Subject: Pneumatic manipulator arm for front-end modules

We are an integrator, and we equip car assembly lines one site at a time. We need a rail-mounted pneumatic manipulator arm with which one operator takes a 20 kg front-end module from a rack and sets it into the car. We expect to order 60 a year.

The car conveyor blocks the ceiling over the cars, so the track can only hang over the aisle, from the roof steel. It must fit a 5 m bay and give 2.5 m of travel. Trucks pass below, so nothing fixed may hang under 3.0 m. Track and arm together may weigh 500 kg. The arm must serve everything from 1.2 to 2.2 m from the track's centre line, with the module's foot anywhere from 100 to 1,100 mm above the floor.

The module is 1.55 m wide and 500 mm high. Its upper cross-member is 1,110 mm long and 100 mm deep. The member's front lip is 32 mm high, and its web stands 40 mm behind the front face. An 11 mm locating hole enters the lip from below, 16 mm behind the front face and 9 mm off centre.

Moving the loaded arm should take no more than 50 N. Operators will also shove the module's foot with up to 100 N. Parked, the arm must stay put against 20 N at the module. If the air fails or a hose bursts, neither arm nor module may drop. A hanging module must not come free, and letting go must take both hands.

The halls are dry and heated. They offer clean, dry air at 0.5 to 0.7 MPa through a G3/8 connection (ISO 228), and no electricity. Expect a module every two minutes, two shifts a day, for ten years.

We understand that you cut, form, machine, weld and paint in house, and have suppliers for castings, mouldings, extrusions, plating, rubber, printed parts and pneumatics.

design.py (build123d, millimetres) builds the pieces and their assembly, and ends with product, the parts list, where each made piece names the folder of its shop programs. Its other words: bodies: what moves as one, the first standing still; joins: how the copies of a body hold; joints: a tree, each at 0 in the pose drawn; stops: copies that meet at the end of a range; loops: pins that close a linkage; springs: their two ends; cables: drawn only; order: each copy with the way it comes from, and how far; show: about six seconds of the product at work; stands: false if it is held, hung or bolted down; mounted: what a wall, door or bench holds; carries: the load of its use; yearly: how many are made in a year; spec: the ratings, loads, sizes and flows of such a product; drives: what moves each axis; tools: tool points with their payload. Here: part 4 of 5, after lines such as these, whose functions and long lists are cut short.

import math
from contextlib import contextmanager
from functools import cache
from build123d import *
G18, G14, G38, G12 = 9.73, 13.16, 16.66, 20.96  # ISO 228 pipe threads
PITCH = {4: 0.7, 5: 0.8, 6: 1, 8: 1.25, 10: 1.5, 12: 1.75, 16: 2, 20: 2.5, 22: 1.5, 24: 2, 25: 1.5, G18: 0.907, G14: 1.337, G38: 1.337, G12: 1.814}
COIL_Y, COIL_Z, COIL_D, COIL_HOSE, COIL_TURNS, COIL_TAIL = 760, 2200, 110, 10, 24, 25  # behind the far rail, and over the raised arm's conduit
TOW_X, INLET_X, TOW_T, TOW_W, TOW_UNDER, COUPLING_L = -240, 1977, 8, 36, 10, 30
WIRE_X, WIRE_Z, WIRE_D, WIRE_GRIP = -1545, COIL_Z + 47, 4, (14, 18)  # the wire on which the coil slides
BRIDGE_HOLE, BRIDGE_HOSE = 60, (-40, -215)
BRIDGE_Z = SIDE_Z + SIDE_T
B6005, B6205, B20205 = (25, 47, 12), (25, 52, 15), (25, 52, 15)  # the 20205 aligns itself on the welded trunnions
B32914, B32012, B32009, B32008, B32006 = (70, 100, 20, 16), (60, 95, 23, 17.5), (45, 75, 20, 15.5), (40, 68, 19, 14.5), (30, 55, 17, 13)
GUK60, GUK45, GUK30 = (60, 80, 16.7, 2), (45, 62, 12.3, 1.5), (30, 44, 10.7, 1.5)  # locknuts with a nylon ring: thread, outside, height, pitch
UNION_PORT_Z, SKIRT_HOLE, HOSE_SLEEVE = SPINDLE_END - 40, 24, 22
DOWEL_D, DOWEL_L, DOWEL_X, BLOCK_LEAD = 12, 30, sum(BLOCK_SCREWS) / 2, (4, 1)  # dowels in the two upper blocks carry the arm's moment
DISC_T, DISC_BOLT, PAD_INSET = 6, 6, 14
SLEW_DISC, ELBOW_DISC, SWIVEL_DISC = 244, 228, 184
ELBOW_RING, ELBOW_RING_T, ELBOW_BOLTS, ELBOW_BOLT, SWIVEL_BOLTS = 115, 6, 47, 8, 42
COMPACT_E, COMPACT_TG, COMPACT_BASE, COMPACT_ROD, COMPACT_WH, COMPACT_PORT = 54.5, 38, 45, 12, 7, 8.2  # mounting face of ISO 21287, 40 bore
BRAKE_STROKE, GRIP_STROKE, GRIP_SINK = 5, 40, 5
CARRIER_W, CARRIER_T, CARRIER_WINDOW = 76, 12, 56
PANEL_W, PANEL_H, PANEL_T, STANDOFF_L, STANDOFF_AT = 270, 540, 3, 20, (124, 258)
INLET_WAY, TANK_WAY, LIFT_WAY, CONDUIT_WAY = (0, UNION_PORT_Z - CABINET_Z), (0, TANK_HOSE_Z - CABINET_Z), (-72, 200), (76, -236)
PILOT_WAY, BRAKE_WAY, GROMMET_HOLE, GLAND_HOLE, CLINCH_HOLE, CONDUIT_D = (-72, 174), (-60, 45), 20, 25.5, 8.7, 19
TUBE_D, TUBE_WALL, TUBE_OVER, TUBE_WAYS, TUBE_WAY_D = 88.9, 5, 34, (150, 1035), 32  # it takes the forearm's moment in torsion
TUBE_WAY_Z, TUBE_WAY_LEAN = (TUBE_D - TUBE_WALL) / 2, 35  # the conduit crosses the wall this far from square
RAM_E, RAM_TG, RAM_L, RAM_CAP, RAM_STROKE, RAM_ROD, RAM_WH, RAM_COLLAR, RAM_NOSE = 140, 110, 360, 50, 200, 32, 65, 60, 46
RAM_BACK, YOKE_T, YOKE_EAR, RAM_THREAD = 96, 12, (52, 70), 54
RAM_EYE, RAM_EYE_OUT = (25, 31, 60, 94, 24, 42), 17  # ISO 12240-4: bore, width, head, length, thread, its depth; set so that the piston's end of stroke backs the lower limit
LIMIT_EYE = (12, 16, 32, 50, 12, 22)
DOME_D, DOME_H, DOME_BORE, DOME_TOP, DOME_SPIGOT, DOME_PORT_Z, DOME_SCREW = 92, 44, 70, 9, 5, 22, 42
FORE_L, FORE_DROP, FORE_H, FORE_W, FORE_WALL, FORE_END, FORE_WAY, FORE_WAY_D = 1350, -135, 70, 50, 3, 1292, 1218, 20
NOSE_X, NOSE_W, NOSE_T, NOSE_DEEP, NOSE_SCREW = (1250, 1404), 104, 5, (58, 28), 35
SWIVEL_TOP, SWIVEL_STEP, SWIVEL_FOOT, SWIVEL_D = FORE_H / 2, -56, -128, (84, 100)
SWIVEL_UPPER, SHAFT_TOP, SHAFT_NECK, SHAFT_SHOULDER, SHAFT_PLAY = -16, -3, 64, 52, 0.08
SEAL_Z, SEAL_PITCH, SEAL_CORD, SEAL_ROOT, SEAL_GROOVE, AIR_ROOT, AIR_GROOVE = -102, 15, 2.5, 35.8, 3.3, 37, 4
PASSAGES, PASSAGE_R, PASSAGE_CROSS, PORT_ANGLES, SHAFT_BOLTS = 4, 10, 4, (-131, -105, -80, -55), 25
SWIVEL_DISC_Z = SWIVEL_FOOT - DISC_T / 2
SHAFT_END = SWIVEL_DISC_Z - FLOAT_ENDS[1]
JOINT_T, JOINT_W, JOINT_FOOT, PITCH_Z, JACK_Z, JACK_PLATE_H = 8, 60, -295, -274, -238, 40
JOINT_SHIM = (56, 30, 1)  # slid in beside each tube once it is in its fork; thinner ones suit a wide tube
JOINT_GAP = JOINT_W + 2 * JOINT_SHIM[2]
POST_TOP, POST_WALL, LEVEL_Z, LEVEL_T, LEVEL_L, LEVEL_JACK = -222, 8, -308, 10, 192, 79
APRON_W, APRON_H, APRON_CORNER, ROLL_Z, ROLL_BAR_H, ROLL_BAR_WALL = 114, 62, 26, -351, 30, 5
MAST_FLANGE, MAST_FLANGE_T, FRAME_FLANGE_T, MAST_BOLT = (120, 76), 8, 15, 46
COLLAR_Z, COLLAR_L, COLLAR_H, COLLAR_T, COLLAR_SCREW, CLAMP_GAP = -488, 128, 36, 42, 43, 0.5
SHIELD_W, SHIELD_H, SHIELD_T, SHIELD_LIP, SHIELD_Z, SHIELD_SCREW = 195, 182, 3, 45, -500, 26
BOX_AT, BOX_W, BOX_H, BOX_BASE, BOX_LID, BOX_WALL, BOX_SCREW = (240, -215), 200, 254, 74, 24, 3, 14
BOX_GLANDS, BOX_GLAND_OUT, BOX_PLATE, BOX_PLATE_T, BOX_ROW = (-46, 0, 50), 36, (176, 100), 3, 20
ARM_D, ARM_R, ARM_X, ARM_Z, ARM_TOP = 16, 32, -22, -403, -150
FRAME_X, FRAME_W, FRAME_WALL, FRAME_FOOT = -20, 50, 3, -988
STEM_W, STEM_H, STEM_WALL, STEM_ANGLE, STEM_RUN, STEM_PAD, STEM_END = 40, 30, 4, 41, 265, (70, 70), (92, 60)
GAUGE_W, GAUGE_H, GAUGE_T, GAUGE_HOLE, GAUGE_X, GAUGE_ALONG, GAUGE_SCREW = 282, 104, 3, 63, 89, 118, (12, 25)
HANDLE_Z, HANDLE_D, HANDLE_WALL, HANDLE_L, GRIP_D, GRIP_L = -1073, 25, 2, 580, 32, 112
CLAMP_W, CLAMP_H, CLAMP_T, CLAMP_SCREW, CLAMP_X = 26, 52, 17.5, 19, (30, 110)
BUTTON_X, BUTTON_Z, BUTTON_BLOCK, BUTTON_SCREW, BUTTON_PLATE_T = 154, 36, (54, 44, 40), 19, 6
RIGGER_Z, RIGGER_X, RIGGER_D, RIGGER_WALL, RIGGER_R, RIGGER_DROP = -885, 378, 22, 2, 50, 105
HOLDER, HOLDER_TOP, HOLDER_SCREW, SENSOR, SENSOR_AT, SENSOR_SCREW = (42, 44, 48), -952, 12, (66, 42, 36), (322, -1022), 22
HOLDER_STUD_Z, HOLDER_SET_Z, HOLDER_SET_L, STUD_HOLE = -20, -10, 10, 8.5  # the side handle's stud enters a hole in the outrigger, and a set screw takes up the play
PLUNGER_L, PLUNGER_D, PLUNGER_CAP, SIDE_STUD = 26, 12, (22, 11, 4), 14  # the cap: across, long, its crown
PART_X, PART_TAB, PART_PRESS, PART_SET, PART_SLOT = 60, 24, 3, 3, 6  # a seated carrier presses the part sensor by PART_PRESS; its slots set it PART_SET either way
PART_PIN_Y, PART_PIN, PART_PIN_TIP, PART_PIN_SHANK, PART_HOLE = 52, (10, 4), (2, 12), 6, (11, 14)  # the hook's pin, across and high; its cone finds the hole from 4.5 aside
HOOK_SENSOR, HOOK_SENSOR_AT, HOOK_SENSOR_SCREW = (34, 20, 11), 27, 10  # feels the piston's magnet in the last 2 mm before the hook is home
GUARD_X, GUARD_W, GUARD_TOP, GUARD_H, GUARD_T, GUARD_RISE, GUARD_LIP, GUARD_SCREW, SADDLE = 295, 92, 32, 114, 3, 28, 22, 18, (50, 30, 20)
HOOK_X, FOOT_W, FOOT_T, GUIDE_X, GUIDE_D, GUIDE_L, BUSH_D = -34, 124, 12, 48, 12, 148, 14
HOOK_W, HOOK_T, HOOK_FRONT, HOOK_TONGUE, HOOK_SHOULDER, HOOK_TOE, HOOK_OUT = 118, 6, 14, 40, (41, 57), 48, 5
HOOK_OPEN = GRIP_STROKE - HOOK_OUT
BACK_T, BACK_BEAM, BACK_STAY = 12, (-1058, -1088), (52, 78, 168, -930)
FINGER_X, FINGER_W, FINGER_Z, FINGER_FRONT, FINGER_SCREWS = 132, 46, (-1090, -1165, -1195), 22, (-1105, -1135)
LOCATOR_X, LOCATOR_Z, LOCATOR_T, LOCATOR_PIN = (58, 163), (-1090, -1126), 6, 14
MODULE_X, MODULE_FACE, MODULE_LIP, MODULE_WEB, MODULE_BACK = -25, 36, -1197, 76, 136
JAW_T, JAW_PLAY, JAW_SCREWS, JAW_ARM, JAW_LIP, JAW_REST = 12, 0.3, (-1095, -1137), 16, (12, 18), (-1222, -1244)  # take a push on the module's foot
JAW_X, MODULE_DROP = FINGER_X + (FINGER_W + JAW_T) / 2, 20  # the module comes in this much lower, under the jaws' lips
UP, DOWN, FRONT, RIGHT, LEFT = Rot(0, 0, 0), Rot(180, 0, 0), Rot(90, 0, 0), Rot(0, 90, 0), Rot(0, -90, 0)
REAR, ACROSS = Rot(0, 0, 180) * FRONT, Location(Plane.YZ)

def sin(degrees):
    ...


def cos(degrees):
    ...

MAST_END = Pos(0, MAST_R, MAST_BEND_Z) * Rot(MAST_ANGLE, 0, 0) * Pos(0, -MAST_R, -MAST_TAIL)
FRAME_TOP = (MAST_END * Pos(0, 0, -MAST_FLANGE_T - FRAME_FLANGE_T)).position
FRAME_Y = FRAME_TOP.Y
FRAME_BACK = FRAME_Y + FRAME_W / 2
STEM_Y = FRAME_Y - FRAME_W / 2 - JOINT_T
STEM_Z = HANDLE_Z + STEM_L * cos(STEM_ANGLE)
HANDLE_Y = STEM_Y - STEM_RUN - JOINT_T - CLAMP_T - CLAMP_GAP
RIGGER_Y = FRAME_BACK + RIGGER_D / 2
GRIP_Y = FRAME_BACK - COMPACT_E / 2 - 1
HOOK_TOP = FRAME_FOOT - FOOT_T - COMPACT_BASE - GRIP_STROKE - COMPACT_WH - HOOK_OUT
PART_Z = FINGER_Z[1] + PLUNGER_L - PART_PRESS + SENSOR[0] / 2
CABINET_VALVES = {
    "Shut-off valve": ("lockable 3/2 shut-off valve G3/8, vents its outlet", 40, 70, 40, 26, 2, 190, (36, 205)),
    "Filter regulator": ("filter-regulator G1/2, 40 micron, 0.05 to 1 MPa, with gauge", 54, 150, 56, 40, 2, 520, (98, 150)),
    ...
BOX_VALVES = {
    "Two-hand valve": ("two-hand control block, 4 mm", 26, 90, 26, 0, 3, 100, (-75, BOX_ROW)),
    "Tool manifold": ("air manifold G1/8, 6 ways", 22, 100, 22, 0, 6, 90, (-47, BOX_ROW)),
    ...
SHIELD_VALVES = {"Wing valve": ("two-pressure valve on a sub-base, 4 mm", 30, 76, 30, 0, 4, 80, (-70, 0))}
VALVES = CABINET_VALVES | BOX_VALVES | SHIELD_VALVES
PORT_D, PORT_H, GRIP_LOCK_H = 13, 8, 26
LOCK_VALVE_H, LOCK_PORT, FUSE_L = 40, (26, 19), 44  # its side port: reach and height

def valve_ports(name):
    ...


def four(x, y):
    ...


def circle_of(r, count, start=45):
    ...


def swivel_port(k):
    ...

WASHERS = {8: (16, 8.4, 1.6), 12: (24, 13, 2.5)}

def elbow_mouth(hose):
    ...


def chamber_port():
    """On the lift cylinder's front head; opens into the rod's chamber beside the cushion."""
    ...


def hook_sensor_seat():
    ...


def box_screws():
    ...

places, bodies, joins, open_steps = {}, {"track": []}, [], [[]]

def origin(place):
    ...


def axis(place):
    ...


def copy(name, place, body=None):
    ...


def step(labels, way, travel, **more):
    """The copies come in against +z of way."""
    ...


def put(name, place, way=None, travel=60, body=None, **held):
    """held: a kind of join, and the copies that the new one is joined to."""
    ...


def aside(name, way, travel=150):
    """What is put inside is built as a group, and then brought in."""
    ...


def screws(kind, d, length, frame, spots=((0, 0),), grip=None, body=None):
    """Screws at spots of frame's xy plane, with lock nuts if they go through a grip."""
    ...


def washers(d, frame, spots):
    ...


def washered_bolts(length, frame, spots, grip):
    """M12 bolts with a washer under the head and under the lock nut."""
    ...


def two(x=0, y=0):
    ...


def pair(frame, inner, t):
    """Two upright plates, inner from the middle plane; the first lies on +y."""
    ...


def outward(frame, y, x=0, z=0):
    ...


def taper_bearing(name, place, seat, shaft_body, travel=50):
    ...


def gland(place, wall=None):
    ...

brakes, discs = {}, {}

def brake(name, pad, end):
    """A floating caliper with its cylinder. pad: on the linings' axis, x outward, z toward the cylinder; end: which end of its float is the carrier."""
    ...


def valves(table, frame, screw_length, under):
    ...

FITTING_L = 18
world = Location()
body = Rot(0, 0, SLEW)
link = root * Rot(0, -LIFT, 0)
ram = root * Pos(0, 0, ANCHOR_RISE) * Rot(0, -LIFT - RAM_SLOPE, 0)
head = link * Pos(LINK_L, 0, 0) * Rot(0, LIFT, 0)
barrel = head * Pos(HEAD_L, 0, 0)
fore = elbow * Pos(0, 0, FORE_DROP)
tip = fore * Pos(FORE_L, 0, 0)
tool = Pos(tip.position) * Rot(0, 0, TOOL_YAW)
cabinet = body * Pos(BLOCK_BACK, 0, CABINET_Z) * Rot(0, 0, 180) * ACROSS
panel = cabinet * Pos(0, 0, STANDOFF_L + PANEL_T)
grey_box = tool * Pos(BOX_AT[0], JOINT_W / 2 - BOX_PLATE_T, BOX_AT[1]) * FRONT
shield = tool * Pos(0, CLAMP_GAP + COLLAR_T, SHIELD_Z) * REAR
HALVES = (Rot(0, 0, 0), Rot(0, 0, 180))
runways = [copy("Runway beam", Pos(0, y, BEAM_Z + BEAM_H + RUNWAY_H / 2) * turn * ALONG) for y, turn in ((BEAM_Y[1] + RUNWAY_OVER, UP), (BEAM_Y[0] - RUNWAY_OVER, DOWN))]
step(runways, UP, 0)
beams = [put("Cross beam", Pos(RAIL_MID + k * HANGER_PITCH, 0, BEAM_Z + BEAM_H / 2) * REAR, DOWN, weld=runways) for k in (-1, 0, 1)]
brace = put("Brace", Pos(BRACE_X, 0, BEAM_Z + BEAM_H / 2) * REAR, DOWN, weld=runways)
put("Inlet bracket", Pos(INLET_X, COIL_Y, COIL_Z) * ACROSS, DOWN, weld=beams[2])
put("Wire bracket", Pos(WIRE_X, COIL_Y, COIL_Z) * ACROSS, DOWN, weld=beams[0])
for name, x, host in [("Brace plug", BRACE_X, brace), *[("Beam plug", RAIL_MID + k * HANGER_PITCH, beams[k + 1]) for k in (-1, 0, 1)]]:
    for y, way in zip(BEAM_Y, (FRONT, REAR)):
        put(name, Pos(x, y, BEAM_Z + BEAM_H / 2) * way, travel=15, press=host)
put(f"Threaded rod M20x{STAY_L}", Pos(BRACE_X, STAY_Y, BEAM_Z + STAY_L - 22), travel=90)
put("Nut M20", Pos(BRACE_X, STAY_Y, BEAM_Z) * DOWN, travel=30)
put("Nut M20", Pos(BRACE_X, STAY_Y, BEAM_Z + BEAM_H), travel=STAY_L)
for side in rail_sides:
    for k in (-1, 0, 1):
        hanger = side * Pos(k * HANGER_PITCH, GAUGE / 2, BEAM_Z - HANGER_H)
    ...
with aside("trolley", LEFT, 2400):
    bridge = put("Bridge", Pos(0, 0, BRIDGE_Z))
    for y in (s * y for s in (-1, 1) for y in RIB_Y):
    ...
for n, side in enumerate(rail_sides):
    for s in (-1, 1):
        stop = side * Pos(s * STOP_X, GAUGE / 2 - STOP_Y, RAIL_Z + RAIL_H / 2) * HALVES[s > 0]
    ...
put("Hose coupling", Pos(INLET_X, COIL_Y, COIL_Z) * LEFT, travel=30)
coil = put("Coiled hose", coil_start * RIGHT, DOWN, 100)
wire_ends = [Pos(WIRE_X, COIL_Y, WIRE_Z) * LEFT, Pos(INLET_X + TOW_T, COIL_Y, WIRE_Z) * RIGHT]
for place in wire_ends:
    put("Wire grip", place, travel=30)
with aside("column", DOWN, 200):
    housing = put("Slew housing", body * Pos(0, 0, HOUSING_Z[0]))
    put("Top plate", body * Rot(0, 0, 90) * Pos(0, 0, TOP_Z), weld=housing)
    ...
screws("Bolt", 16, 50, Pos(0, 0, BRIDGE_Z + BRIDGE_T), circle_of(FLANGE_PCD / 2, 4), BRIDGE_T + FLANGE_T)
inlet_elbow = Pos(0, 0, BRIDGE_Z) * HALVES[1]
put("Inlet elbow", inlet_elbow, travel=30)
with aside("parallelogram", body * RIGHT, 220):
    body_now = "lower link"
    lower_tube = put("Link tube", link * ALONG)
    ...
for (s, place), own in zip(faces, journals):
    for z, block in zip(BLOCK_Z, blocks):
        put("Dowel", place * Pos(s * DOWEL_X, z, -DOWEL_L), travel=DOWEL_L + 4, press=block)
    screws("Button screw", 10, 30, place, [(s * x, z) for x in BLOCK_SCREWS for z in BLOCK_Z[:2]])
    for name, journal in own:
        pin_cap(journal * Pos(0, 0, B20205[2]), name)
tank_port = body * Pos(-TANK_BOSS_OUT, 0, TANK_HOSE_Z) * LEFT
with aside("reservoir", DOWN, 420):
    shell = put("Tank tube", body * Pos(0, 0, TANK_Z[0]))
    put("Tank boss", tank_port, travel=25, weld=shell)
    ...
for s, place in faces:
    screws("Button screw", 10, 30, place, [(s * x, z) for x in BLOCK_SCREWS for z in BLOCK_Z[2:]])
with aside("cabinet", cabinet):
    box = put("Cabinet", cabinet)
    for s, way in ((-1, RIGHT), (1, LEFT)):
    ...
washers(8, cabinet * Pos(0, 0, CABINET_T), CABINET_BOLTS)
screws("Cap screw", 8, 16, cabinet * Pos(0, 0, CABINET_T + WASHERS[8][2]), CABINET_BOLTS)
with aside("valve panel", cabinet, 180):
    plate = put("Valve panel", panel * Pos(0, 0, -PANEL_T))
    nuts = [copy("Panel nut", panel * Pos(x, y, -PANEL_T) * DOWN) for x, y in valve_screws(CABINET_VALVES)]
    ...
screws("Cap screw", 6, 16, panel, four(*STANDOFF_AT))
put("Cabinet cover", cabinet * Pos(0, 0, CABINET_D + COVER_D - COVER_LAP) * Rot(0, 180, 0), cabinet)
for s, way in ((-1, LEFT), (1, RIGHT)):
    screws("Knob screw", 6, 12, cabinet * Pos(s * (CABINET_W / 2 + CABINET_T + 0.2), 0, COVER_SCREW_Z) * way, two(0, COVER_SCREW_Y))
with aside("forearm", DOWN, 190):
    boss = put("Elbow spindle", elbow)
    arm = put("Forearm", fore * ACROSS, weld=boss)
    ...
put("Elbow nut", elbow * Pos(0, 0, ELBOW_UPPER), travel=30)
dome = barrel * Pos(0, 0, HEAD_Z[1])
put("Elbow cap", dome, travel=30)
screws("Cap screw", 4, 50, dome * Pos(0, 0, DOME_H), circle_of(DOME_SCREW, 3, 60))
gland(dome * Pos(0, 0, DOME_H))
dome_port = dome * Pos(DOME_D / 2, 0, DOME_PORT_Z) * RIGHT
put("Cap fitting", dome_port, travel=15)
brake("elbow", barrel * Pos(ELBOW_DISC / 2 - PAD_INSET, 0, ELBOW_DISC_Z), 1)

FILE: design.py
with aside("swivel", DOWN, 90):
    swivel = put("Swivel housing", tip)
    taper_bearing("32008", tip * Pos(0, 0, SWIVEL_FOOT + B32008[2]) * DOWN, swivel, "tool")
    taper_bearing("32006", tip * Pos(0, 0, SWIVEL_UPPER - B32006[2]), swivel, "tool", 80)
    body_now = "tool"
    with aside("swivel shaft", DOWN, 140):
        put("Swivel shaft", tool)
        step([copy("O-ring", tool * Pos(0, 0, SEAL_Z + k * SEAL_PITCH)) for k in range(PASSAGES + 1)], UP, 110)
        outlets = [tool * Pos(x, y, SHAFT_END) * DOWN for x, y in circle_of(PASSAGE_R, PASSAGES, 0)]
        step([copy("Signal fitting", place) for place in outlets], DOWN, 15)
    put("Swivel nut", tool * Pos(0, 0, SWIVEL_UPPER))
    body_now = "forearm"
    discs["swivel"] = put("Swivel disc", tip * Pos(0, 0, SWIVEL_FOOT) * DOWN)
    screws("Sunk screw", 6, 16, tip * Pos(0, 0, SWIVEL_FOOT - DISC_T) * DOWN, circle_of(SWIVEL_BOLTS, 4))
    put("Grease nipple", tip * Pos(SWIVEL_D[0] / 2, 0, 0) * RIGHT, travel=10)
    inlets = [tip * swivel_port(k) * HALVES[1] for k in range(PASSAGES)]
    for k, place in enumerate(inlets):
        put("Swivel elbow" if k else "Supply throttle", place, travel=12)
screws("Cap screw", 6, 16, tip * Pos(0, 0, SWIVEL_TOP + NOSE_T), circle_of(NOSE_SCREW, 4))

# Fork, levelling head and column
body_now = "tool"
swivel_pad = tool * Rot(0, 0, -90) * Pos(SWIVEL_DISC / 2 - PAD_INSET, 0, SWIVEL_DISC_Z) * DOWN
with aside("fork", DOWN, 50):
    fork_top = put("Fork top", tool * Rot(0, 0, -90) * Pos(0, 0, SHAFT_END - CARRIER_T))
    cheeks = [put("Fork cheek", tool * Pos(x, 0, 0) * ACROSS, DOWN, weld=fork_top) for x in (-JOINT_GAP / 2 - JOINT_T, JOINT_GAP / 2)]
    for place in outward(tool, JOINT_W / 2 + 3, z=JACK_Z):
        put("Jack plate", place, weld=cheeks)
screws("Cap screw", 8, 20, tool * Pos(0, 0, SHAFT_END - CARRIER_T) * DOWN, circle_of(SHAFT_BOLTS, 4))
brake("swivel", swivel_pad, 1)
with aside("levelling head", DOWN, 90):
    level = put("Level plate", tool * Pos(0, 0, LEVEL_Z))
    level_post = put("Level post", tool, weld=level)
    for plate in pair(tool * Pos(0, 0, LEVEL_Z), JOINT_GAP / 2, JOINT_T):
        put("Apron", plate, DOWN, weld=level)
    put("Post plug", tool * Pos(0, 0, POST_TOP), travel=15, press=level_post)
    screws("Set screw", 10, 40, tool * Pos(0, 0, ROLL_Z + ROLL_BAR_H / 2 + 40), two(LEVEL_JACK))
    step([copy("Nut M10", tool * Pos(x, y, LEVEL_Z) * DOWN) for x, y in two(LEVEL_JACK)], DOWN, 35)
for x in (-JOINT_GAP / 2, JOINT_W / 2):
    put("Joint shim", tool * Pos(x, 0, PITCH_Z) * ACROSS, tool * FRONT, 70)
washered_bolts(100, tool * Pos(-JOINT_GAP / 2 - JOINT_T, 0, PITCH_Z) * LEFT, [(0, 0)], JOINT_GAP + 2 * JOINT_T)
for n, place in enumerate(outward(tool, JOINT_W / 2, z=JACK_Z)):
    with aside(f"pitch jack {n + 1}", place, 20):
        put("Bolt M8x20", place * Pos(0, 0, 20))
        put("Nut M8", place * Pos(0, 0, 3 + JOINT_T), place * DOWN, 25)
with aside("tool column", DOWN, 60):
    mast = put("Mast", tool)
    put("Mast flange", tool * MAST_END * Pos(0, 0, -MAST_FLANGE_T), tool * MAST_END * DOWN, weld=mast)
    socket = put("Mast socket", tool, travel=100)  # slid down while the mast is welded to the roll bar; its two plug welds to the mast are not listed
    roll_bar = put("Roll bar", tool * Pos(0, 0, ROLL_Z) * ACROSS, UP, weld=[mast, socket])
    box_arm = put("Box arm", tool * Pos(0, (JOINT_W + ARM_D) / 2, 0), tool * REAR, weld=socket)
    put("Box plate", grey_box * Pos(0, 0, -BOX_PLATE_T), weld=box_arm)
    for half in HALVES:
        put("Roll bar plug", tool * half * Pos(LEVEL_L / 2, 0, ROLL_Z) * ACROSS, travel=15, press=roll_bar)
for place in pair(tool * Pos(0, 0, ROLL_Z), JOINT_W / 2, JOINT_SHIM[2]):
    put("Joint shim", place, tool * LEFT, 130)
washered_bolts(100, tool * Pos(0, -JOINT_GAP / 2 - JOINT_T, ROLL_Z) * FRONT, [(0, 0)], JOINT_GAP + 2 * JOINT_T)
put("Grey box", grey_box)
valves(BOX_VALVES, grey_box * Pos(0, 0, BOX_WALL), 16, BOX_WALL + BOX_PLATE_T)
box_glands = [grey_box * Pos(x, -BOX_H / 2, BOX_GLAND_OUT) * FRONT for x in BOX_GLANDS]
for place in box_glands:
    gland(place, BOX_WALL)
put("Grey box lid", grey_box * Pos(0, 0, BOX_BASE + BOX_LID) * DOWN, grey_box)
screws("Cap screw", 5, 30, grey_box * Pos(0, 0, BOX_BASE + BOX_LID - 6), box_screws())
put("Collar saddle", tool * Pos(0, 0, COLLAR_Z), tool * REAR, clamp=mast)
put("Collar clamp", tool * Pos(0, 0, COLLAR_Z) * HALVES[1], tool * FRONT, clamp=mast)
screws("Cap screw", 8, 60, tool * Pos(0, -CLAMP_GAP - COLLAR_T, COLLAR_Z) * FRONT, two(COLLAR_SCREW))
with aside("valve shield", shield):
    put("Valve shield", shield)
    valves(SHIELD_VALVES, shield * Pos(0, 0, SHIELD_T), 12, SHIELD_T)
screws("Button screw", 5, 12, shield * Pos(0, COLLAR_Z - SHIELD_Z, SHIELD_T), two(SHIELD_SCREW))

# The gripper
stem = tool * Location(Plane((0, STEM_Y, STEM_Z), (1, 0, 0), (0, -sin(STEM_ANGLE), -cos(STEM_ANGLE))))
foot = tool * Pos(HOOK_X, GRIP_Y, FRAME_FOOT - FOOT_T)
handle = tool * Pos(0, HANDLE_Y, HANDLE_Z)
rigger = tool * Pos(0, RIGGER_Y, RIGGER_Z)
with aside("gripper frame", tool * MAST_END * DOWN):
    post = put("Frame post", tool * Pos(FRAME_X, FRAME_Y, FRAME_TOP.Z))
    put("Frame flange", tool * MAST_END * Pos(0, 0, -MAST_FLANGE_T - FRAME_FLANGE_T), weld=post)
    foot_plate = put("Foot plate", foot, DOWN, weld=post)
    pad = put("Stem pad", tool * Pos(FRAME_X / 2, STEM_Y + JOINT_T, STEM_Z) * FRONT, weld=post)
    put("Stem end", tool * Pos(0, STEM_Y - STEM_RUN, HANDLE_Z) * FRONT, weld=put("Stem", stem, tool * FRONT, weld=pad))
    back_plate = put("Back plate", tool * Pos(0, FRAME_BACK + BACK_T, 0) * FRONT, tool * REAR, weld=post)
    outrigger = put("Outrigger", rigger, tool * REAR, weld=[post, back_plate])
    for s in (-1, 1):
        put("Guide bush", foot * Pos(s * GUIDE_X, 0, 0), DOWN, 20, press=foot_plate)
washers(12, tool * MAST_END, two(MAST_BOLT))
screws("Bolt", 12, 25, tool * MAST_END * Pos(0, 0, WASHERS[12][2]), two(MAST_BOLT))
gauge_plate = stem * Pos(0, STEM_H / 2, GAUGE_ALONG) * REAR
put("Gauge plate", gauge_plate, travel=30)
screws("Button screw", 4, 10, gauge_plate * Pos(0, 0, GAUGE_T), four(*GAUGE_SCREW))
grip_rear = foot * Rot(0, 180, 0)
grip_unit = [copy("Grip barrel", grip_rear), copy("Grip piston", grip_rear * Pos(0, 0, HOOK_OUT), "hook")]
step(grip_unit, DOWN, 100)

screws("Cap screw", 5, 90, grip_rear * Pos(0, 0, COMPACT_BASE + GRIP_STROKE - GRIP_SINK), four(COMPACT_TG / 2, COMPACT_TG / 2))
grip_ports = [grip_rear * Pos(0, -COMPACT_E / 2, z) * FRONT for z in (COMPACT_PORT, COMPACT_BASE + GRIP_STROKE - COMPACT_PORT)]
put("Push-in fitting", grip_ports[0], travel=15)
grip_lock = grip_ports[1] * HALVES[1]
put("Grip lock valve", grip_lock, travel=15)
hook_sensor = grip_rear * hook_sensor_seat()
put("Hook sensor", hook_sensor, travel=20)
screws("Button screw", 4, 16, hook_sensor * Pos(HOOK_SENSOR_SCREW, 0, HOOK_SENSOR[2]))
part_sensor = tool * Pos(PART_X, FRAME_BACK + BACK_T, PART_Z) * REAR * Rot(0, 0, -90)
put("Part sensor", part_sensor, travel=50)
screws("Button screw", 5, 20, part_sensor * Pos(0, 0, -BACK_T) * DOWN, two(SENSOR_SCREW))
hook_top = tool * Pos(HOOK_X, GRIP_Y, HOOK_TOP)
body_now = "hook"
with aside("hook", DOWN, 160):
    hook = put("Hook", tool * Pos(HOOK_X, HOOK_FRONT, HOOK_TOP) * REAR)
    put("Hook pin", tool * Pos(HOOK_X, PART_PIN_Y, MODULE_LIP), travel=10, press=hook)
    step([copy("Guide rod", hook_top * Pos(x, y)) for x, y in two(GUIDE_X)], UP, 20)
    screws("Bolt", 6, 16, hook_top * Pos(0, 0, -HOOK_T) * DOWN, two(GUIDE_X))
screws("Bolt", 8, 16, hook_top * Pos(0, 0, -HOOK_T) * DOWN)
body_now = "tool"
for s in (-1, 1):
    put("Finger", tool * Pos(s * FINGER_X, 0, 0) * ACROSS, tool * FRONT)
    screws("Cap screw", 6, 30, tool * Pos(s * FINGER_X, FRAME_BACK + BACK_T, 0) * REAR, [(0, z) for z in FINGER_SCREWS])
    put("Jaw", tool * Pos(s * JAW_X - JAW_T / 2, 0, 0) * ACROSS, tool * FRONT, 90)
    screws("Cap screw", 6, 25, tool * Pos(s * JAW_X, FRAME_BACK + BACK_T, 0) * REAR, [(0, z) for z in JAW_SCREWS])
put("Locator", tool * Pos(0, FINGER_FRONT, 0) * FRONT, travel=30)
screws("Knob screw", 6, 20, tool * Pos(FINGER_X, FINGER_FRONT - LOCATOR_T, FINGER_SCREWS[0]) * FRONT)

buttons, sensors = [], []
with aside("handlebar", tool * FRONT, 40):
    handlebar = put("Handlebar", handle * RIGHT)
    for x in (s * x for s in (-1, 1) for x in CLAMP_X):
        put("Bar saddle", handle * Pos(x, 0, 0) * RIGHT, tool * REAR, 30, clamp=handlebar)
        put("Bar clamp", handle * Pos(x, 0, 0) * RIGHT * HALVES[1], tool * FRONT, 30, clamp=handlebar)
        screws("Bolt", 6, 55, handle * Pos(x, -CLAMP_GAP - CLAMP_T, 0) * FRONT, two(0, CLAMP_SCREW))
step([copy("Lock nut M6", handle * Pos(x, CLAMP_GAP + CLAMP_T + JOINT_T, z) * REAR) for x, z in four(CLAMP_X[0], CLAMP_SCREW)], tool * REAR, 15)
for s, heads in ((-1, ("Grip button", "Grip indicator")), (1, ("Grip button", "Brake selector"))):
    back = handle * Pos(s * BUTTON_X, CLAMP_GAP + CLAMP_T, 0)
    with aside(f"button station {(s + 3) // 2}", tool * REAR, 70):
        put("Button plate", back * (REAR if s < 0 else Pos(0, BUTTON_PLATE_T, 0) * FRONT))
        for z, name in zip((-BUTTON_Z, BUTTON_Z), heads):
            put("Button block", back * Pos(0, 0, z) * FRONT)
            screws("Cap screw", 4, 12, back * Pos(0, BUTTON_PLATE_T, z) * REAR, two(BUTTON_SCREW))
            put(name, back * Pos(0, -BUTTON_BLOCK[2], z) * FRONT, travel=60)
            buttons.append(back * Pos(0, 12, z) * REAR)
    step([copy("Lock nut M6", back * Pos(s * (CLAMP_X[1] - BUTTON_X), BUTTON_PLATE_T, z) * REAR) for z in (-CLAMP_SCREW, CLAMP_SCREW)], tool * REAR, 15)
    put("Grip", handle * Pos(s * HANDLE_L / 2, 0, 0) * (LEFT if s < 0 else RIGHT), travel=GRIP_L + 10, press=handlebar)
    put("Guard saddle", rigger * Pos(s * GUARD_X, 0, 0) * RIGHT, tool * REAR, 40, clamp=outrigger)
    put("Guard", rigger * Pos(s * GUARD_X, -RIGGER_D / 2 - GUARD_T, 0) * REAR, tool * FRONT, 30, clamp=outrigger)
    screws("Button screw", 5, 12, rigger * Pos(s * GUARD_X, -RIGGER_D / 2 - GUARD_T, 0) * FRONT, two(0, GUARD_SCREW))
    holder = tool * Pos(s * RIGGER_X, RIGGER_Y, HOLDER_TOP)
    back = holder * Pos(0, HOLDER[1] / 2, 0)
    sensors.append(tool * Pos(s * SENSOR_AT[0], RIGGER_Y + HOLDER[1] / 2, SENSOR_AT[1]) * FRONT * HALVES[s < 0])
    with aside(f"wing sensor {(s + 3) // 2}", DOWN, 50):
        put("End holder", holder)
        put("Sensor plate", back * (REAR if s < 0 else Pos(0, GUARD_T, 0) * FRONT), tool * REAR, 20)
        screws("Button screw", 5, 12, back * Pos(0, GUARD_T, HOLDER_SCREW - HOLDER[2]) * REAR, two(HOLDER[0] / 2 - 5))
        put("Plunger cap", sensors[-1] * Pos(SENSOR[0] / 2 + PLUNGER_L, 0, SENSOR[2] / 2) * RIGHT, travel=12, press=put("Wing sensor", sensors[-1], travel=50))
        screws("Button screw", 5, 12, sensors[-1] * Pos(0, 0, -GUARD_T) * DOWN, two(SENSOR_SCREW))
    put("Side handle", holder * Pos(0, -HOLDER[1] / 2, HOLDER_STUD_Z) * FRONT, travel=20)
    screws("Set screw", 8, HOLDER_SET_L, holder * Pos(0, RIGGER_D / 2 + HOLDER_SET_L, HOLDER_SET_Z) * REAR)

# The carried module comes in from behind, under the jaws' lips, while the hook is open. It is gripped between the fingers and the hook's toe, and has no join
MODULE = {"Module carrier": ("black plastic", 5200), "Bumper": ("#eef1f4 paint", 6000), "Bumper lip": ("black plastic", 900)}
for hand in ("Left", "Right"):
    MODULE |= {f"{hand} grille": ("#26282b plastic", 250), f"{hand} headlamp": ("chrome", 2900), f"{hand} indicator": ("#d2502a plastic", 400),
               f"{hand} strip": ("#20242e plastic", 150), f"{hand} fog cover": ("black plastic", 60)}
open_steps[-1].append({"put": [copy(name, tool * Pos(MODULE_X, 0, 0)) for name in MODULE], "path": [[0, 0, -MODULE_DROP], [400 * v for v in axis(tool * REAR)]],
                       "aside": {label: [0, 0, -HOOK_OPEN] for label in bodies["hook"]}})


# Air. There is no electric supply. One line of 0.5 to 0.7 MPa comes by the coiled hose, the trolley hose, the slew spindle and its union to the shut-off valve
# and the filter-regulator; the booster and the check valve fill the reservoir (3 litres, 0.9 MPa, safety valve at 1.0), which feeds the manifold.
#   lift cylinder   relay valve, 12 mm hose, air fuse, lock valve; the relay follows the empty or, through the load valve, the loaded regulator (0.47 and 0.57 MPa).
#                   The air fuse shuts if the hose bursts or the relay dumps. The lock valve is held open through the brake valve and the sequence valve,
#                   so it shuts with the brakes, and when the reservoir falls under 0.62 MPa; the arm then stands on the trapped air
#   brakes          the selector or the release signal, through the brake shuttle: the swivel's directly, those of slew and elbow through the brake valve,
#                   which also opens the creep valve between cylinder and relay. They are parking brakes, and need air
#   gripping        both grip buttons and the two-hand valve set the grip valve, which shuts the hook; a lock valve keeps it shut without air. Its line goes on
#                   through hook sensor, part sensor and unload valve as the load signal, and lights the indicator. The grip buttons can't let go
#   letting go      a finger of each hand holds the wing sensor under its side handle, and the wing valve gives the release signal. That sets the brakes and
#                   shuts the lock valve; after 0.5 s the timer lets the unload valve cut the load signal, and the cylinder bleeds through the creep valve.
#                   Under a module that is set down its pressure falls in 3 s, and at 0.49 MPa the timer's interlock opens the hook. Under a hanging one it
#                   stays at 0.57, the hook stays shut, and the arm creeps down at 50 mm/s until a finger lets go
#   isolating       lock the shut-off valve, lower the arm onto its stop, open the dump valve and press the lock valve's bleed
#   passages of the swivel   1 supply, 2 load signal, 3 brake signal, 4 the cylinder's own pressure, from its chamber port
# Each conduit carries up to seven tubes, which are drawn to its ends only; a sensor's two tubes are one sleeve, and tees are left out
cables = []


def hose(d, finish, *points):
    """points: (body, place) for a mouth that the hose follows along +z, the same with -1 against it, or (body, frame, x, y, z) on its way."""
    spots = [(p[1] * Pos(*p[2:]) if len(p) == 5 else p[1]).position for p in points]
    through = []
    for k, p in enumerate(points):
        free = sum(((b - a).normalized() for a, b in zip(spots[max(k - 1, 0):k + 1], spots[max(k, 1):k + 2])), Vector())
        way = free.normalized() if len(p) == 5 else Vector(axis(p[1])) * (p[2] if len(p) == 3 else 1)
        through.append([p[0], [round(v, 2) for v in spots[k]], [round(v, 4) for v in way]])
    cables.append({"d": d, "finish": finish, "through": through})


def mouth(place, d):
    return place * Pos(*elbow_mouth(d)) * RIGHT


def port(name, k):
    frame = panel if name in CABINET_VALVES else grey_box * Pos(0, 0, BOX_WALL) if name in BOX_VALVES else shield * Pos(0, 0, SHIELD_T)
    return frame * Pos(*VALVES[name][7]) * Pos(*valve_ports(name)[k]) * Pos(0, 0, PORT_H)


def arch(d, finish, on, frame, start, end, top):
    """A tube from one port or opening to another, in a bow that rises to top above frame."""
    a, b = ((frame.inverse() * p).position for p in (start, end))
    across = Vector(b.X - a.X, b.Y - a.Y, 0)
    r = min(across.length / 2, top - max(a.Z, b.Z))
    knees = [p + across.normalized() * s * r for p, s in ((a, 1), (b, -1))][:1 + (across.length > 2 * r + 5)]
    level = Location(Plane((0, 0, 0), z_dir=across))
    rises = [[(on, frame * Pos(p.X, p.Y, top - r), s)] if top - r - p.Z > 5 else [] for p, s in ((a, 1), (b, -1))]
    hose(d, finish, (on, start), *rises[0], *[(on, frame * Pos(k.X, k.Y, top) * level) for k in knees], *rises[1], (on, end, -1))


BLACK, BLUE, PALE, RED = "black rubber", "#3f7fd0 plastic", "#b9c8e6 plastic", "#c8302c plastic"
hose(WIRE_D, "zinc steel", ("track", wire_ends[0] * Pos(0, 0, WIRE_GRIP[1]), -1), ("track", wire_ends[1] * Pos(0, 0, WIRE_GRIP[1])))
hose(12, BLACK, ("trolley", Pos(TOW_X - 10, COIL_Y, COIL_Z) * LEFT), ("trolley", world, -315, 700, 2185), ("trolley", world, -320, 420, 2130), ("trolley", world, -295, 250, 2122), ("trolley", world, -215, 20, 2145),
     ("trolley", world, -110, -150, 2125), ("trolley", Pos(*BRIDGE_HOSE, BRIDGE_Z)), ("trolley", world, -55, -180, 2255), ("trolley", world, -100, -96, 2272), ("trolley", world, -125, -35, 2258),
     ("trolley", world, -95, 0, 2212), ("trolley", mouth(inlet_elbow, 12), -1))
hose(10, BLUE, ("body", body * Pos(-34, 0, UNION_PORT_Z) * LEFT), ("body", cabinet * Pos(*INLET_WAY)), ("body", panel * Pos(*INLET_WAY, 20)))
hose(10, BLUE, ("body", tank_port * Pos(0, 0, FITTING_L)), ("body", cabinet * Pos(*TANK_WAY)), ("body", panel * Pos(*TANK_WAY, 20)))
PILOT_AT, GAUGE_AT = (PILOT_WAY[0] + 3.5, PILOT_WAY[1]), (PILOT_WAY[0] - 2.5, PILOT_WAY[1])
for d, start, end, top in (
        (10, panel * Pos(*INLET_WAY, 20), port("Shut-off valve", 0), 105), (10, port("Shut-off valve", 1), port("Filter regulator", 1), 120),
        (8, port("Filter regulator", 0), port("Pressure booster", 0), 150), (8, port("Pressure booster", 1), port("Check valve", 1), 135),
        (8, port("Check valve", 0), port("Manifold", 6), 85), (10, panel * Pos(*TANK_WAY, 20), port("Manifold", 5), 120), (10, port("Manifold", 7), port("Relay valve", 1), 160),
        (6, port("Manifold", 4), port("Load regulator", 0), 100), (6, port("Manifold", 3), port("Empty regulator", 0), 125), (8, port("Manifold", 2), port("Dump valve", 0), 95),
        (6, port("Manifold", 1), port("Brake valve", 3), 70), (4, port("Load regulator", 1), port("Load valve", 0), 140), (4, port("Load valve", 2), port("Shuttle valve", 2), 70),
        (4, port("Empty regulator", 1), port("Shuttle valve", 0), 112), (4, port("Shuttle valve", 1), port("Relay valve", 0), 100), (12, port("Relay valve", 2), panel * Pos(*LIFT_WAY, 20), 125),
        (4, port("Brake valve", 5), port("Sequence valve", 0), 65), (4, port("Sequence valve", 1), panel * Pos(*PILOT_AT, 20), 148), (4, port("Brake valve", 4), port("Creep valve", 3), 170),
        (6, port("Relay valve", 3), port("Creep valve", 0), 100), (6, port("Creep valve", 1), panel * Pos(*GAUGE_AT, 20), 65)):
    arch(d, BLUE, "body", panel, start, end, top)
for (x, y), start, top in zip(circle_of(5, 5), (port("Manifold", 0), port("Load valve", 1), port("Brake valve", 0), port("Brake valve", 1), port("Creep valve", 2)), (70, 130, 60, 80, 165)):
    arch(4, PALE, "body", panel, start, cabinet * Pos(*CONDUIT_WAY) * Pos(x, y, 9), top)
for d, way, (drop, off), end in ((12, LIFT_WAY, (0, 0), [("cylinder", air_fuse * Pos(0, 0, FUSE_L), -1)]),
                                 (4, PILOT_AT, (11, 0), [("cylinder", ram, 385, -30, 128), ("cylinder", ram, 420, -8, 132), ("cylinder", lock_valve * Pos(0, 0, LOCK_VALVE_H), -1)]),
                                 (6, GAUGE_AT, (8, 9), [("cylinder", ram, 405, -42, 116), ("cylinder", chamber_fitting * Pos(0, 0, FITTING_L), -1)])):
    low = drop + off
    hose(d, BLACK, ("body", panel * Pos(*way, 20), -1), ("body", cabinet * Pos(*way), -1), ("body", clip * Pos(0, -drop, 8 + off) * RIGHT), ("body", body, 140, 66, 1798 - low), ("body", body, 205, 10, 1804 - low),
         ("cylinder", ram, 192, -80, 120 - low), ("cylinder", ram, 226, -135 - low, 88), ("cylinder", ram, 285, -105 - low, 84), ("cylinder", ram, 308 + 2 * low, -35 - low, 90 + low), *end)
hose(6, BLACK, ("body", port("Brake valve", 2)), ("body", panel, -52, -110, 85), ("body", panel, -56, 130, 85), ("body", panel, -56, 235, 55), ("body", brake_way), ("body", body, -140, 70, 1970),
     ("body", body, -95, 100, 2055), ("body", body, -30, 150, 2100), ("body", body, 60, 145, 2085), ("slew caliper", brakes["slew"]["port"], -1))
hose(6, BLACK, ("body", body, -140, 70, 1970), ("body", body, -135, -20, 2035), ("body", body, -105, -95, 2058), ("far slew caliper", brakes["far slew"]["port"], -1))  # from a tee in the tube above
hose(CONDUIT_D, BLACK, ("body", cabinet * Pos(*CONDUIT_WAY, -20) * DOWN), ("body", body, 15, -74, 1345), ("lower link", link, 70, -30, -85), ("lower link", link * Pos(TUBE_WAYS[0], 0, -TUBE_WAY_Z) * Rot(0, TUBE_WAY_LEAN, 0)),
     ("lower link", link * Pos(250, 0, 10) * RIGHT), ("lower link", link * Pos(930, 0, -12) * RIGHT), ("lower link", link * Pos(TUBE_WAYS[1], 0, TUBE_WAY_Z) * Rot(0, TUBE_WAY_LEAN, 0)), ("lower link", link, 1120, 0, 135),
     ("head", head, 0, 0, 190), ("head", head, 85, 0, 228), ("head", dome * Pos(0, 0, DOME_H + 20), -1))
hose(4, PALE, ("head", dome * Pos(0, 0, DOME_H + 20) * DOWN), ("head", dome * Pos(0, 0, DOME_H - DOME_TOP) * DOWN), ("head", dome_port * Pos(0, 0, -7)))
hose(4, PALE, ("head", dome_port * Pos(0, 0, FITTING_L)), ("head", barrel, 74, -20, 100), ("head", barrel, 30, -62, 60), ("head", barrel, 70, -85, 10), ("elbow caliper", brakes["elbow"]["port"], -1))
for k, ((x, y), colour) in enumerate(zip(circle_of(4, PASSAGES), (PALE, RED, BLUE, PALE))):
    beside = tip * Pos(SWIVEL_D[1] / 2 * cos(PORT_ANGLES[k]), -NOSE_W / 2 - 9, 18) * DOWN
    hose(4, colour, ("head", dome * Pos(x, y, DOME_H + 20) * DOWN), ("forearm", fore * Pos(x, y, 30 + x) * DOWN), ("forearm", fore * Pos(30, y, x) * RIGHT), ("forearm", fore * Pos(FORE_WAY - 70, y, x - 10) * RIGHT),
         ("forearm", fore, FORE_WAY - x, y, FORE_H / 2), ("forearm", fore, FORE_WAY + 55 - x, y - 34, 80 + x), ("forearm", beside), ("forearm", mouth(inlets[k], 4), -1))
column_conduit = tool * Pos(0, 62, -255) * DOWN
for place, (x, y) in zip(outlets, circle_of(4, PASSAGES, 0)):
    hose(4, PALE, ("tool", place * Pos(0, 0, FITTING_L)), ("tool", tool * Pos(x, 35, y - 200) * REAR), ("tool", column_conduit * Pos(x, y)))
hose(CONDUIT_D, BLACK, ("tool", column_conduit), ("tool", tool, 45, 70, -355), ("tool", tool, 140, 82, -388), ("tool", tool, 250, 70, -402), ("tool", tool, 286, 22, -400), ("tool", box_glands[2] * Pos(0, 0, 20), -1))
hose(4, PALE, ("swivel caliper", brakes["swivel"]["port"]), ("tool", tool, 66, -55, -205), ("tool", tool, 56, 20, -215), ("tool", tool, 20, 58, -228), ("tool", column_conduit))
control_end, grip_end = stem * Pos(0, 27, 290), tool * Pos(34, -12, -950) * DOWN
hose(CONDUIT_D, BLACK, ("tool", box_glands[0] * Pos(0, 0, 20)), ("tool", tool, 168, -12, -448), ("tool", tool, 70, -52, -535), ("tool", tool, 38, -45, -625), ("tool", tool, 2, -32, -725),
     ("tool", stem, 0, 32, 60), ("tool", stem, 0, 30, 170), ("tool", control_end))
hose(CONDUIT_D, BLACK, ("tool", box_glands[1] * Pos(0, 0, 20)), ("tool", tool, 198, -8, -478), ("tool", tool, 115, -10, -574), ("tool", tool, 77, -15, -665), ("tool", tool, 40, -14, -755), ("tool", grip_end))
for a, b in (((168, -12, -448), (198, -8, -478)), ((38, -45, -625), (77, -15, -665))):  # straps round the two control conduits
    a, b = Vector(a), Vector(b)
    out, aback = (b - a).normalized() * (CONDUIT_D / 2 + 3), Vector(0, CONDUIT_D / 2 + 3, 0)
    hose(6, BLACK, *[("tool", tool, *p) for p in (a + aback, a - out, a - aback, b - aback, b + out, b + aback, a + aback)])
SEVEN = [(0, 0), *circle_of(4.7, 6)]
for (place, aside_x), (x, y) in zip([(place, x) for k, place in enumerate(buttons) for x in ((0,) if k == 1 else (-4, 4))], SEVEN):  # feed and signal; the indicator has one tube
    s, z = (1 if (tool.inverse() * place).position.X > 0 else -1), (tool.inverse() * place).position.Z
    hose(4, "#5a5560 plastic", ("tool", control_end * Pos(x, y)), ("tool", tool, s * 45, aside_x / 2 - 205, -1015), ("tool", tool, s * 120, aside_x / 2 - 195, (z - 1015) / 2), ("tool", place * Pos(aside_x, 0), -1))
hose(6, BLACK, ("tool", grip_end * Pos(-4, 0)), ("tool", grip_ports[0], -22, 0, FITTING_L + 35), ("tool", grip_ports[0] * Pos(0, 0, FITTING_L), -1))
hose(6, BLACK, ("tool", grip_end * Pos(0, 4)), ("tool", tool, 34, 2, -1030), ("tool", mouth(grip_lock, 6), -1))
hose(4, BLACK, ("tool", grip_end * Pos(0, -4)), ("tool", tool, 0, -34, -1040), ("tool", grip_lock * Pos(0, 0, GRIP_LOCK_H), -1))
sensor_port = Pos(-SENSOR[0] / 2 - PORT_H, 0, SENSOR[2] / 2) * LEFT
hose(8, BLACK, ("tool", part_sensor * sensor_port), ("tool", tool, 46, 110, -1028), ("tool", tool, 40, 70, -1014), ("tool", tool, 40, 10, -998), ("tool", grip_end * Pos(4, 0), -1))
hose(8, BLACK, ("tool", hook_sensor * Pos(-HOOK_SENSOR[0] / 2, 0, HOOK_SENSOR[2] / 2) * LEFT), ("tool", tool, 14, 4, -1012), ("tool", grip_end, -1))
for s, place in zip((-1, 1), sensors):
    hose(8, BLACK, ("tool", place * sensor_port), ("tool", tool, s * 252, 112, -990), ("tool", tool, s * 268, 118, -945), ("tool", tool, s * 200, 116, -918),
         ("tool", tool, s * 95, 114, -922), ("tool", tool, s * 50 + 5, 122, -860), ("tool", tool, 30 + 30 * s, 135, -700), ("tool", port("Wing valve", s > 0), -1))
    hose(18, BLACK, *[("tool", tool, s * x, 115, -921) for x in ((170, 192) if s > 0 else (118, 140))])  # the sleeve's coupling
for k in (2, 3):
    hose(4, PALE, ("tool", port("Wing valve", k)), ("tool", tool, 70, 120 - 5 * k, -430), ("tool", tool, 25, 115 - 5 * k, -300), ("tool", tool, 4, 92 - 2 * k, -228), ("tool", column_conduit * Pos(0, 4 * k - 10)))
for start, end, top in ((("Two-hand valve", 2), ("Grip valve", 3), 70), (("Tool manifold", 5), ("Grip valve", 4), 82), (("Release timer", 2), ("Grip valve", 2), 56),
                        (("Release timer", 3), ("Unload valve", 3), 62), (("Release timer", 4), ("Brake shuttle", 2), 76)):
    arch(4, BLUE, "tool", grey_box, port(*start), port(*end), top)
BOX_LEADS = [  # the ports whose tubes leave by each gland: to the handlebar, to the hook, to the swivel and the wing valve
    [("Two-hand valve", 0), ("Two-hand valve", 1), ("Tool manifold", 1), ("Tool manifold", 2), ("Tool manifold", 3), ("Brake shuttle", 0), ("Unload valve", 2)],
    [("Unload valve", 0), ("Grip valve", 0), ("Grip valve", 1)],
    [("Tool manifold", 0), ("Tool manifold", 4), ("Brake shuttle", 1), ("Unload valve", 1), ("Release timer", 0), ("Release timer", 1)]]
gland_mouths = [[place * Pos(x, y, -9) * DOWN for x, y in SEVEN] for place in box_glands]
for leads, mouths in zip(BOX_LEADS, gland_mouths):
    for (name, index), inside in zip(leads, mouths):
        x, y, _ = (grey_box.inverse() * port(name, index)).position
        hose(4, BLUE, ("tool", port(name, index)), ("tool", grey_box * Pos(x + 3 * index - 6, y - 20, 58 + 6 * index) * FRONT), ("tool", inside, -1))

YELLOW, ZINC, ALU, STEEL = "#f3cf1c paint", "zinc steel", "anodised aluminium", "ground steel"
S235, S355, C45, FREE, AL, SHEET = "mild steel S235", "structural steel S355", "steel C45", "free-cutting steel 11SMnPb30", "aluminium 6061-T6", "aluminium 5052-H32"
MADE = {
    (S235, YELLOW): ["Slew ring", "Top plate", "Column block", "Tank tube", "Tank boss", "Tank lid", "Tank bottom", "Skirt", "Yoke ear", "Yoke plate", "Fin", "Bar tie", "Head cheek", "Caliper carrier", "Stop block",
                     "Elbow ring", "Nose", "Nose packer", "Fork top", "Fork cheek", "Level plate", "Apron", "Mast socket", "Mast flange", "Frame flange", "Frame post", "Stem pad", "Stem", "Stem end",
                     "Handlebar", "Foot plate", "Locator"],
    (S355, YELLOW): ["Slew flange", "Slew housing", "Link tube", "Fork plate", "Fork ear", "Link trunnion", "Bar trunnion", "Yoke trunnion", "Link hub", "Head hub", "Limit boss", "Near bar", "Far bar",
                     "Head barrel", "Elbow spindle", "Forearm", "Jack plate", "Level post", "Roll bar", "Box arm", "Box plate", "Mast", "Gauge plate", "Back plate", "Outrigger", "Guard", "Hook"],
    (C45, YELLOW): ["Slew spindle"], (AL, YELLOW): ["Side plate", "Far plate"], (SHEET, YELLOW): ["Cabinet"], (SHEET, "#c9b10e paint"): ["Cabinet cover"], (FREE, YELLOW): ["Pin cap"],
    (S235, "#8d9092 paint"): ["Cross beam"], (S355, "#8d9092 paint"): ["Inlet bracket", "Wire bracket"], (S235, "#55595b paint"): ["Brace"], (S235, "#b9bcc4 paint"): ["Runway beam"],
    (S235, ZINC): ["Hanger", "Hanger gusset", "Wheel pad", "Tow arm", "Swivel disc", "Bearing keeper", "Button plate"],
    (S355, ZINC): ["Trolley side", "Bridge", "Bridge rib", "Slew disc", "Elbow disc", "Stop lug", "Sensor plate"],
    (C45, ZINC): ["Wheel axle", "Limit swivel", "Swivel shaft"], (C45, "blackened steel"): ["Lower pin", "Upper pin", "Eye pin", "Support ring", "Hook pin"], ("stainless steel 303", "stainless steel"): ["Guide rod"],
    ("stainless steel 304", "stainless steel"): ["Joint shim"], (S355, "blackened steel"): ["Jaw"],
    ("aluminium 6063-T6", "aluminium"): ["Rail"], (SHEET, ALU): ["Valve panel", "Valve shield"],
    (AL, ALU): ["End stop", "Caliper", "Elbow cap", "Collar clamp", "Collar saddle", "Bar clamp", "Bar saddle", "Button block", "End holder", "Guard saddle"],
    ("aluminium 7075-T6", ALU): ["Swivel housing"],
    ("PET", "#e4e2c8 plastic"): ["Wheel"], ("PA6", "#e4e2c8 plastic"): ["Finger"],
}
pieces = {name: {"folder": name.lower().replace(" ", "_").replace("-", "_"), "material": material, "finish": finish} for (material, finish), names in MADE.items() for name in names}


def thread(male, d, place, length, pitch=None):
    """A thread that runs from place along its -z."""
    return {"male": male, "d": d, "pitch": pitch or PITCH[d], "from": origin(place), "to": origin(place * Pos(0, 0, -length))}


def buy(name, sold_as, material, finish, grams, *threads, **more):
    pieces[name] = {"bought": sold_as, "material": material, "finish": finish, "grams": grams, **({"threads": list(threads)} if threads else {}), **more}


# Screws are of class 8.8 or better. Those without a lock nut or jam nut, and the linings' studs, go in with medium thread locker, which no join names
STANDARDS = {"Cap screw": "ISO4762", "Button screw": "ISO7380", "Sunk screw": "ISO10642", "Bolt": "ISO4017", "Set screw": "ISO4026", "Threaded rod": "ROD", "Lock nut": "ISO7040", "Nut": "ISO4032", "Washer": "ISO7089"}
for name in places:
    kind, _, size = name.rpartition(" ")
    if kind in STANDARDS:
        pieces[name] = {"bought": f"{STANDARDS[kind]} {size}", "finish": ZINC}
pieces |= {"Clinch nut": {"bought": "CLINCH M6"}, "Panel nut": {"bought": "CLINCH M5"}, "Panel standoff": {"bought": f"STANDOFF M6x{STANDOFF_L}"}, "Dowel": {"bought": f"ISO2338 {DOWEL_D}x{DOWEL_L}"}}
for name, kind, size, grams in (("6005", "deep groove ball bearing 6005-2RS", B6005, 80), ("6205", "deep groove ball bearing 6205-2RS NR with snap ring", B6205, 132),
                                ("20205", "self-aligning barrel roller bearing 20205, greased, with sealing discs", B20205, 160)):
    for part, finish, share in (("outer ring", STEEL, 0.5), ("inner ring", STEEL, 0.3), ("rolling set", "black plastic", 0.2)):
        buy(f"{name} {part}", "{}, {} x {} x {}".format(kind, *size), "bearing steel 100Cr6", finish, round(grams * share))
for name, size, grams in (("32914", B32914, 490), ("32012", B32012, 590), ("32009", B32009, 340), ("32008", B32008, 270), ("32006", B32006, 170)):
    for part, share in (("cup", 0.35), ("cone", 0.65)):
        buy(f"{name} {part}", "taper roller bearing {}, {} x {} x {}".format(name, *size), "bearing steel 100Cr6", STEEL, round(grams * share))
for name, size, grams in (("Slew nut", GUK60, 240), ("Elbow nut", GUK45, 120), ("Swivel nut", GUK30, 60)):
    buy(name, f"GUK shaft locknut M{size[0]} x {size[3]} with nylon ring", "steel", ZINC, grams, thread(False, size[0], DOWN, size[2], size[3]))
for length in (12, 20):
    buy(f"Knob screw M6x{length}", f"knurled knob screw M6 x {length}", "steel", "black plastic", 9, thread(True, 6, UP, length))
for name, size, grams in (("Lift", RAM_EYE, 750), ("Limit", LIMIT_EYE, 115)):
    sold_as = f"female rod end M{size[4]}, bore {size[0]}"
    buy(f"{name} eye", sold_as, "steel", "blackened steel" if name == "Lift" else ZINC, round(0.8 * grams), thread(False, size[4], Pos(size[3], 0, 0) * RIGHT, size[5]))
    buy(f"{name} ball", sold_as, "bearing steel 100Cr6", STEEL, round(0.2 * grams))
for name, stroke, grams in (("Brake", BRAKE_STROKE, 290), ("Grip", GRIP_STROKE, 460)):
    sold_as, length = ("single" if name == "Brake" else "double") + f"-acting short-stroke air cylinder, bore 40, stroke {stroke}", COMPACT_BASE + stroke
    buy(f"{name} barrel", sold_as, "aluminium", ALU, grams, *[thread(False, G18, Pos(0, -COMPACT_E / 2, z) * FRONT, 7) for z in (COMPACT_PORT, length - COMPACT_PORT)])
    buy(f"{name} piston", sold_as, "stainless steel", "stainless steel", 70, thread(False, 8, Pos(0, 0, length + COMPACT_WH), 14))
pieces["Grip barrel"]["threads"].append(thread(False, 4, hook_sensor_seat() * Pos(HOOK_SENSOR_SCREW, 0), 6.5))
LIFT_UNIT = "low-friction air cylinder 125 x 200, ISO 15552 body, adjustable 30 mm air cushions at both ends, rod thread M24 x 2 and a G1/8 port into the rod's chamber to order, pulls 6880 N at 6 bar"

buy("Lift barrel", LIFT_UNIT, "aluminium", ALU, 6400, *[thread(False, 12, Pos(x, y) * DOWN, 20) for x, y in four(RAM_TG / 2, RAM_TG / 2)],
    *[thread(False, G12, Pos(0, RAM_E / 2, z) * REAR, 16) for z in (RAM_CAP / 2, RAM_L - RAM_CAP / 2)], thread(False, G18, chamber_port(), 7))
buy("Lift piston", LIFT_UNIT, "chromed steel C45", "chrome", 3100, thread(True, 24, Pos(0, 0, RAM_L + RAM_WH + RAM_THREAD), RAM_THREAD))
buy("Rod nut", "thin hexagon nut M24 x 2", "steel", "blackened steel", 55, thread(False, 24, DOWN, 12))
buy("Shoulder screw", "shoulder screw 10 x 40, M8, ISO 7379, 12.9", "alloy steel 12.9", "blackened steel", 39, thread(True, 8, Pos(0, 0, -2.8), 10.2))
buy("Stop pad", "polyurethane buffer pad 34 x 17 x 14, 92 Shore A", "TPU", "black plastic", 10)
buy("Limit buffer", "polyurethane buffer ring 24 x 8 for an M12 rod, 92 Shore A", "TPU", RED, 3)
buy("Slew circlip", "shaft circlip DIN 471 60 x 2, groove 57 x 2.15", "spring steel", "blackened steel", 13)
buy("Grease nipple", "grease nipple M6, DIN 71412 A, straight", "steel", ZINC, 3, thread(True, 6, UP, 5.5))
buy("Shim ring", "shim ring 25 x 35 x 1, steel, DIN 988", "steel strip, cold rolled", "steel", 3.7)
buy("Slew seal", "shaft seal 85 x 100 x 9", "rubber NBR", BLACK, 40)
buy("Elbow seal", "shaft seal 56 x 75 x 8", "rubber NBR", BLACK, 22)
buy("O-ring", "O-ring 35 x 2.5 NBR", "rubber NBR", BLACK, 1)
buy("Wheel spacer", "spacer ring 25 x 30 x 6", "steel", ZINC, 10)
buy("Guide bush", "wrapped plain bush 12 x 14 x 10, PTFE lined", "bronze", "bronze", 3)
buy("Buffer", "conical rubber buffer 50 x 72, stud M10", "rubber NR", BLACK, 150, thread(True, 10, UP, 18))
buy("Roller stud", "side guide roller 64 x 18 on a ball bearing, stud M10", "steel", ZINC, 110, thread(True, 10, Pos(0, 0, 20), 18))
buy("Roller tyre", "side guide roller 64 x 18 on a ball bearing, stud M10", "PA6", "black plastic", 90)
buy("Hose coupling", "bulkhead hose coupling G3/8", "brass", "nickel", 55, thread(True, G38, UP, TOW_T + 10))
buy("Coiled hose", "coiled polyurethane air hose 10 x 6.5, 8.5 m", "TPU", RED, 650, flexible=True, tube=COIL_HOSE)
buy("Union rotor", "rotary air union G1/2, one passage", "stainless steel", "stainless steel", 90, thread(True, G12, Pos(0, 0, 14), 14))
buy("Union housing", "rotary air union G1/2, one passage", "brass", "nickel", 330)
for name, sold_as, size, finish, grams in (("Inlet elbow", "push-in elbow G1/2, 12 mm", G12, "nickel", 70),
                                           ("Swivel elbow", "push-in elbow M5, 4 mm", 5, "nickel", 7), ("Supply throttle", "banjo throttle valve M5, 4 mm, with knob", 5, "black plastic", 18),
                                           ("Lock valve", "pilot-operated check valve G1/2 with a hand bleed", G12, "nickel", 210), ("Grip lock valve", "pilot-operated check valve G1/8, 6 mm", G18, "nickel", 30)):
    buy(name, sold_as, "brass", finish, grams, thread(True, size, UP, 0.6 * size + 1))
for name, sold_as, size in (("Push-in fitting", "push-in fitting G1/8, 6 mm", G18), ("Signal fitting", "push-in fitting G1/8, 4 mm", G18), ("Chamber fitting", "throttled push-in fitting G1/8, 6 mm", G18), ("Cap fitting", "push-in bulkhead fitting G1/4, 4 mm", G14),
                            ("Tank fitting", "push-in fitting G3/8, 10 mm", G38)):
    buy(name, sold_as, "brass", "nickel", 12, thread(True, size, UP, 0.55 * size))
pieces["Lock valve"]["threads"].append(thread(False, G38, Pos(LOCK_PORT[0], 0, LOCK_PORT[1]) * RIGHT, 12))
buy("Air fuse", "hose-burst valve G3/8 for a 12 mm tube, shuts at 500 l/min out of the cylinder", "aluminium", "black plastic", 60, thread(True, G38, UP, 0.55 * G38))
buy("Silencer", "sintered silencer G1/2", "sintered bronze", "brass", 45, thread(True, G12, UP, 11))
buy("Drain tap", "drain cock G1/4", "brass", "nickel", 50, thread(True, G14, UP, 10))
buy("Grommet", "rubber grommet 20 x 13", "rubber EPDM", BLACK, 2)
buy("Conduit gland", "conduit gland M25 x 1.5", "PA6", "black plastic", 14, thread(True, 25, UP, 9))
buy("Gland nut", "hex lock nut M25 x 1.5", "PA6", "black plastic", 3, thread(False, 25, DOWN, 4))
buy("Panel grommet", "rubber grommet 20 x 13 for a 3 mm wall", "rubber EPDM", BLACK, 2)
buy("Bridge bush", "rubber hose bush 20 x 13 with a collar", "rubber EPDM", BLACK, 3)
buy("Hose clip", "nylon hose clip 12, one hole M5", "PA6", "black plastic", 3)
buy("Wire grip", "wire rope stop 4 mm", "brass", "nickel", 20)
buy("Safety valve", "safety valve G3/8, 1.0 MPa", "brass", "brass", 70, thread(True, G38, UP, 10))
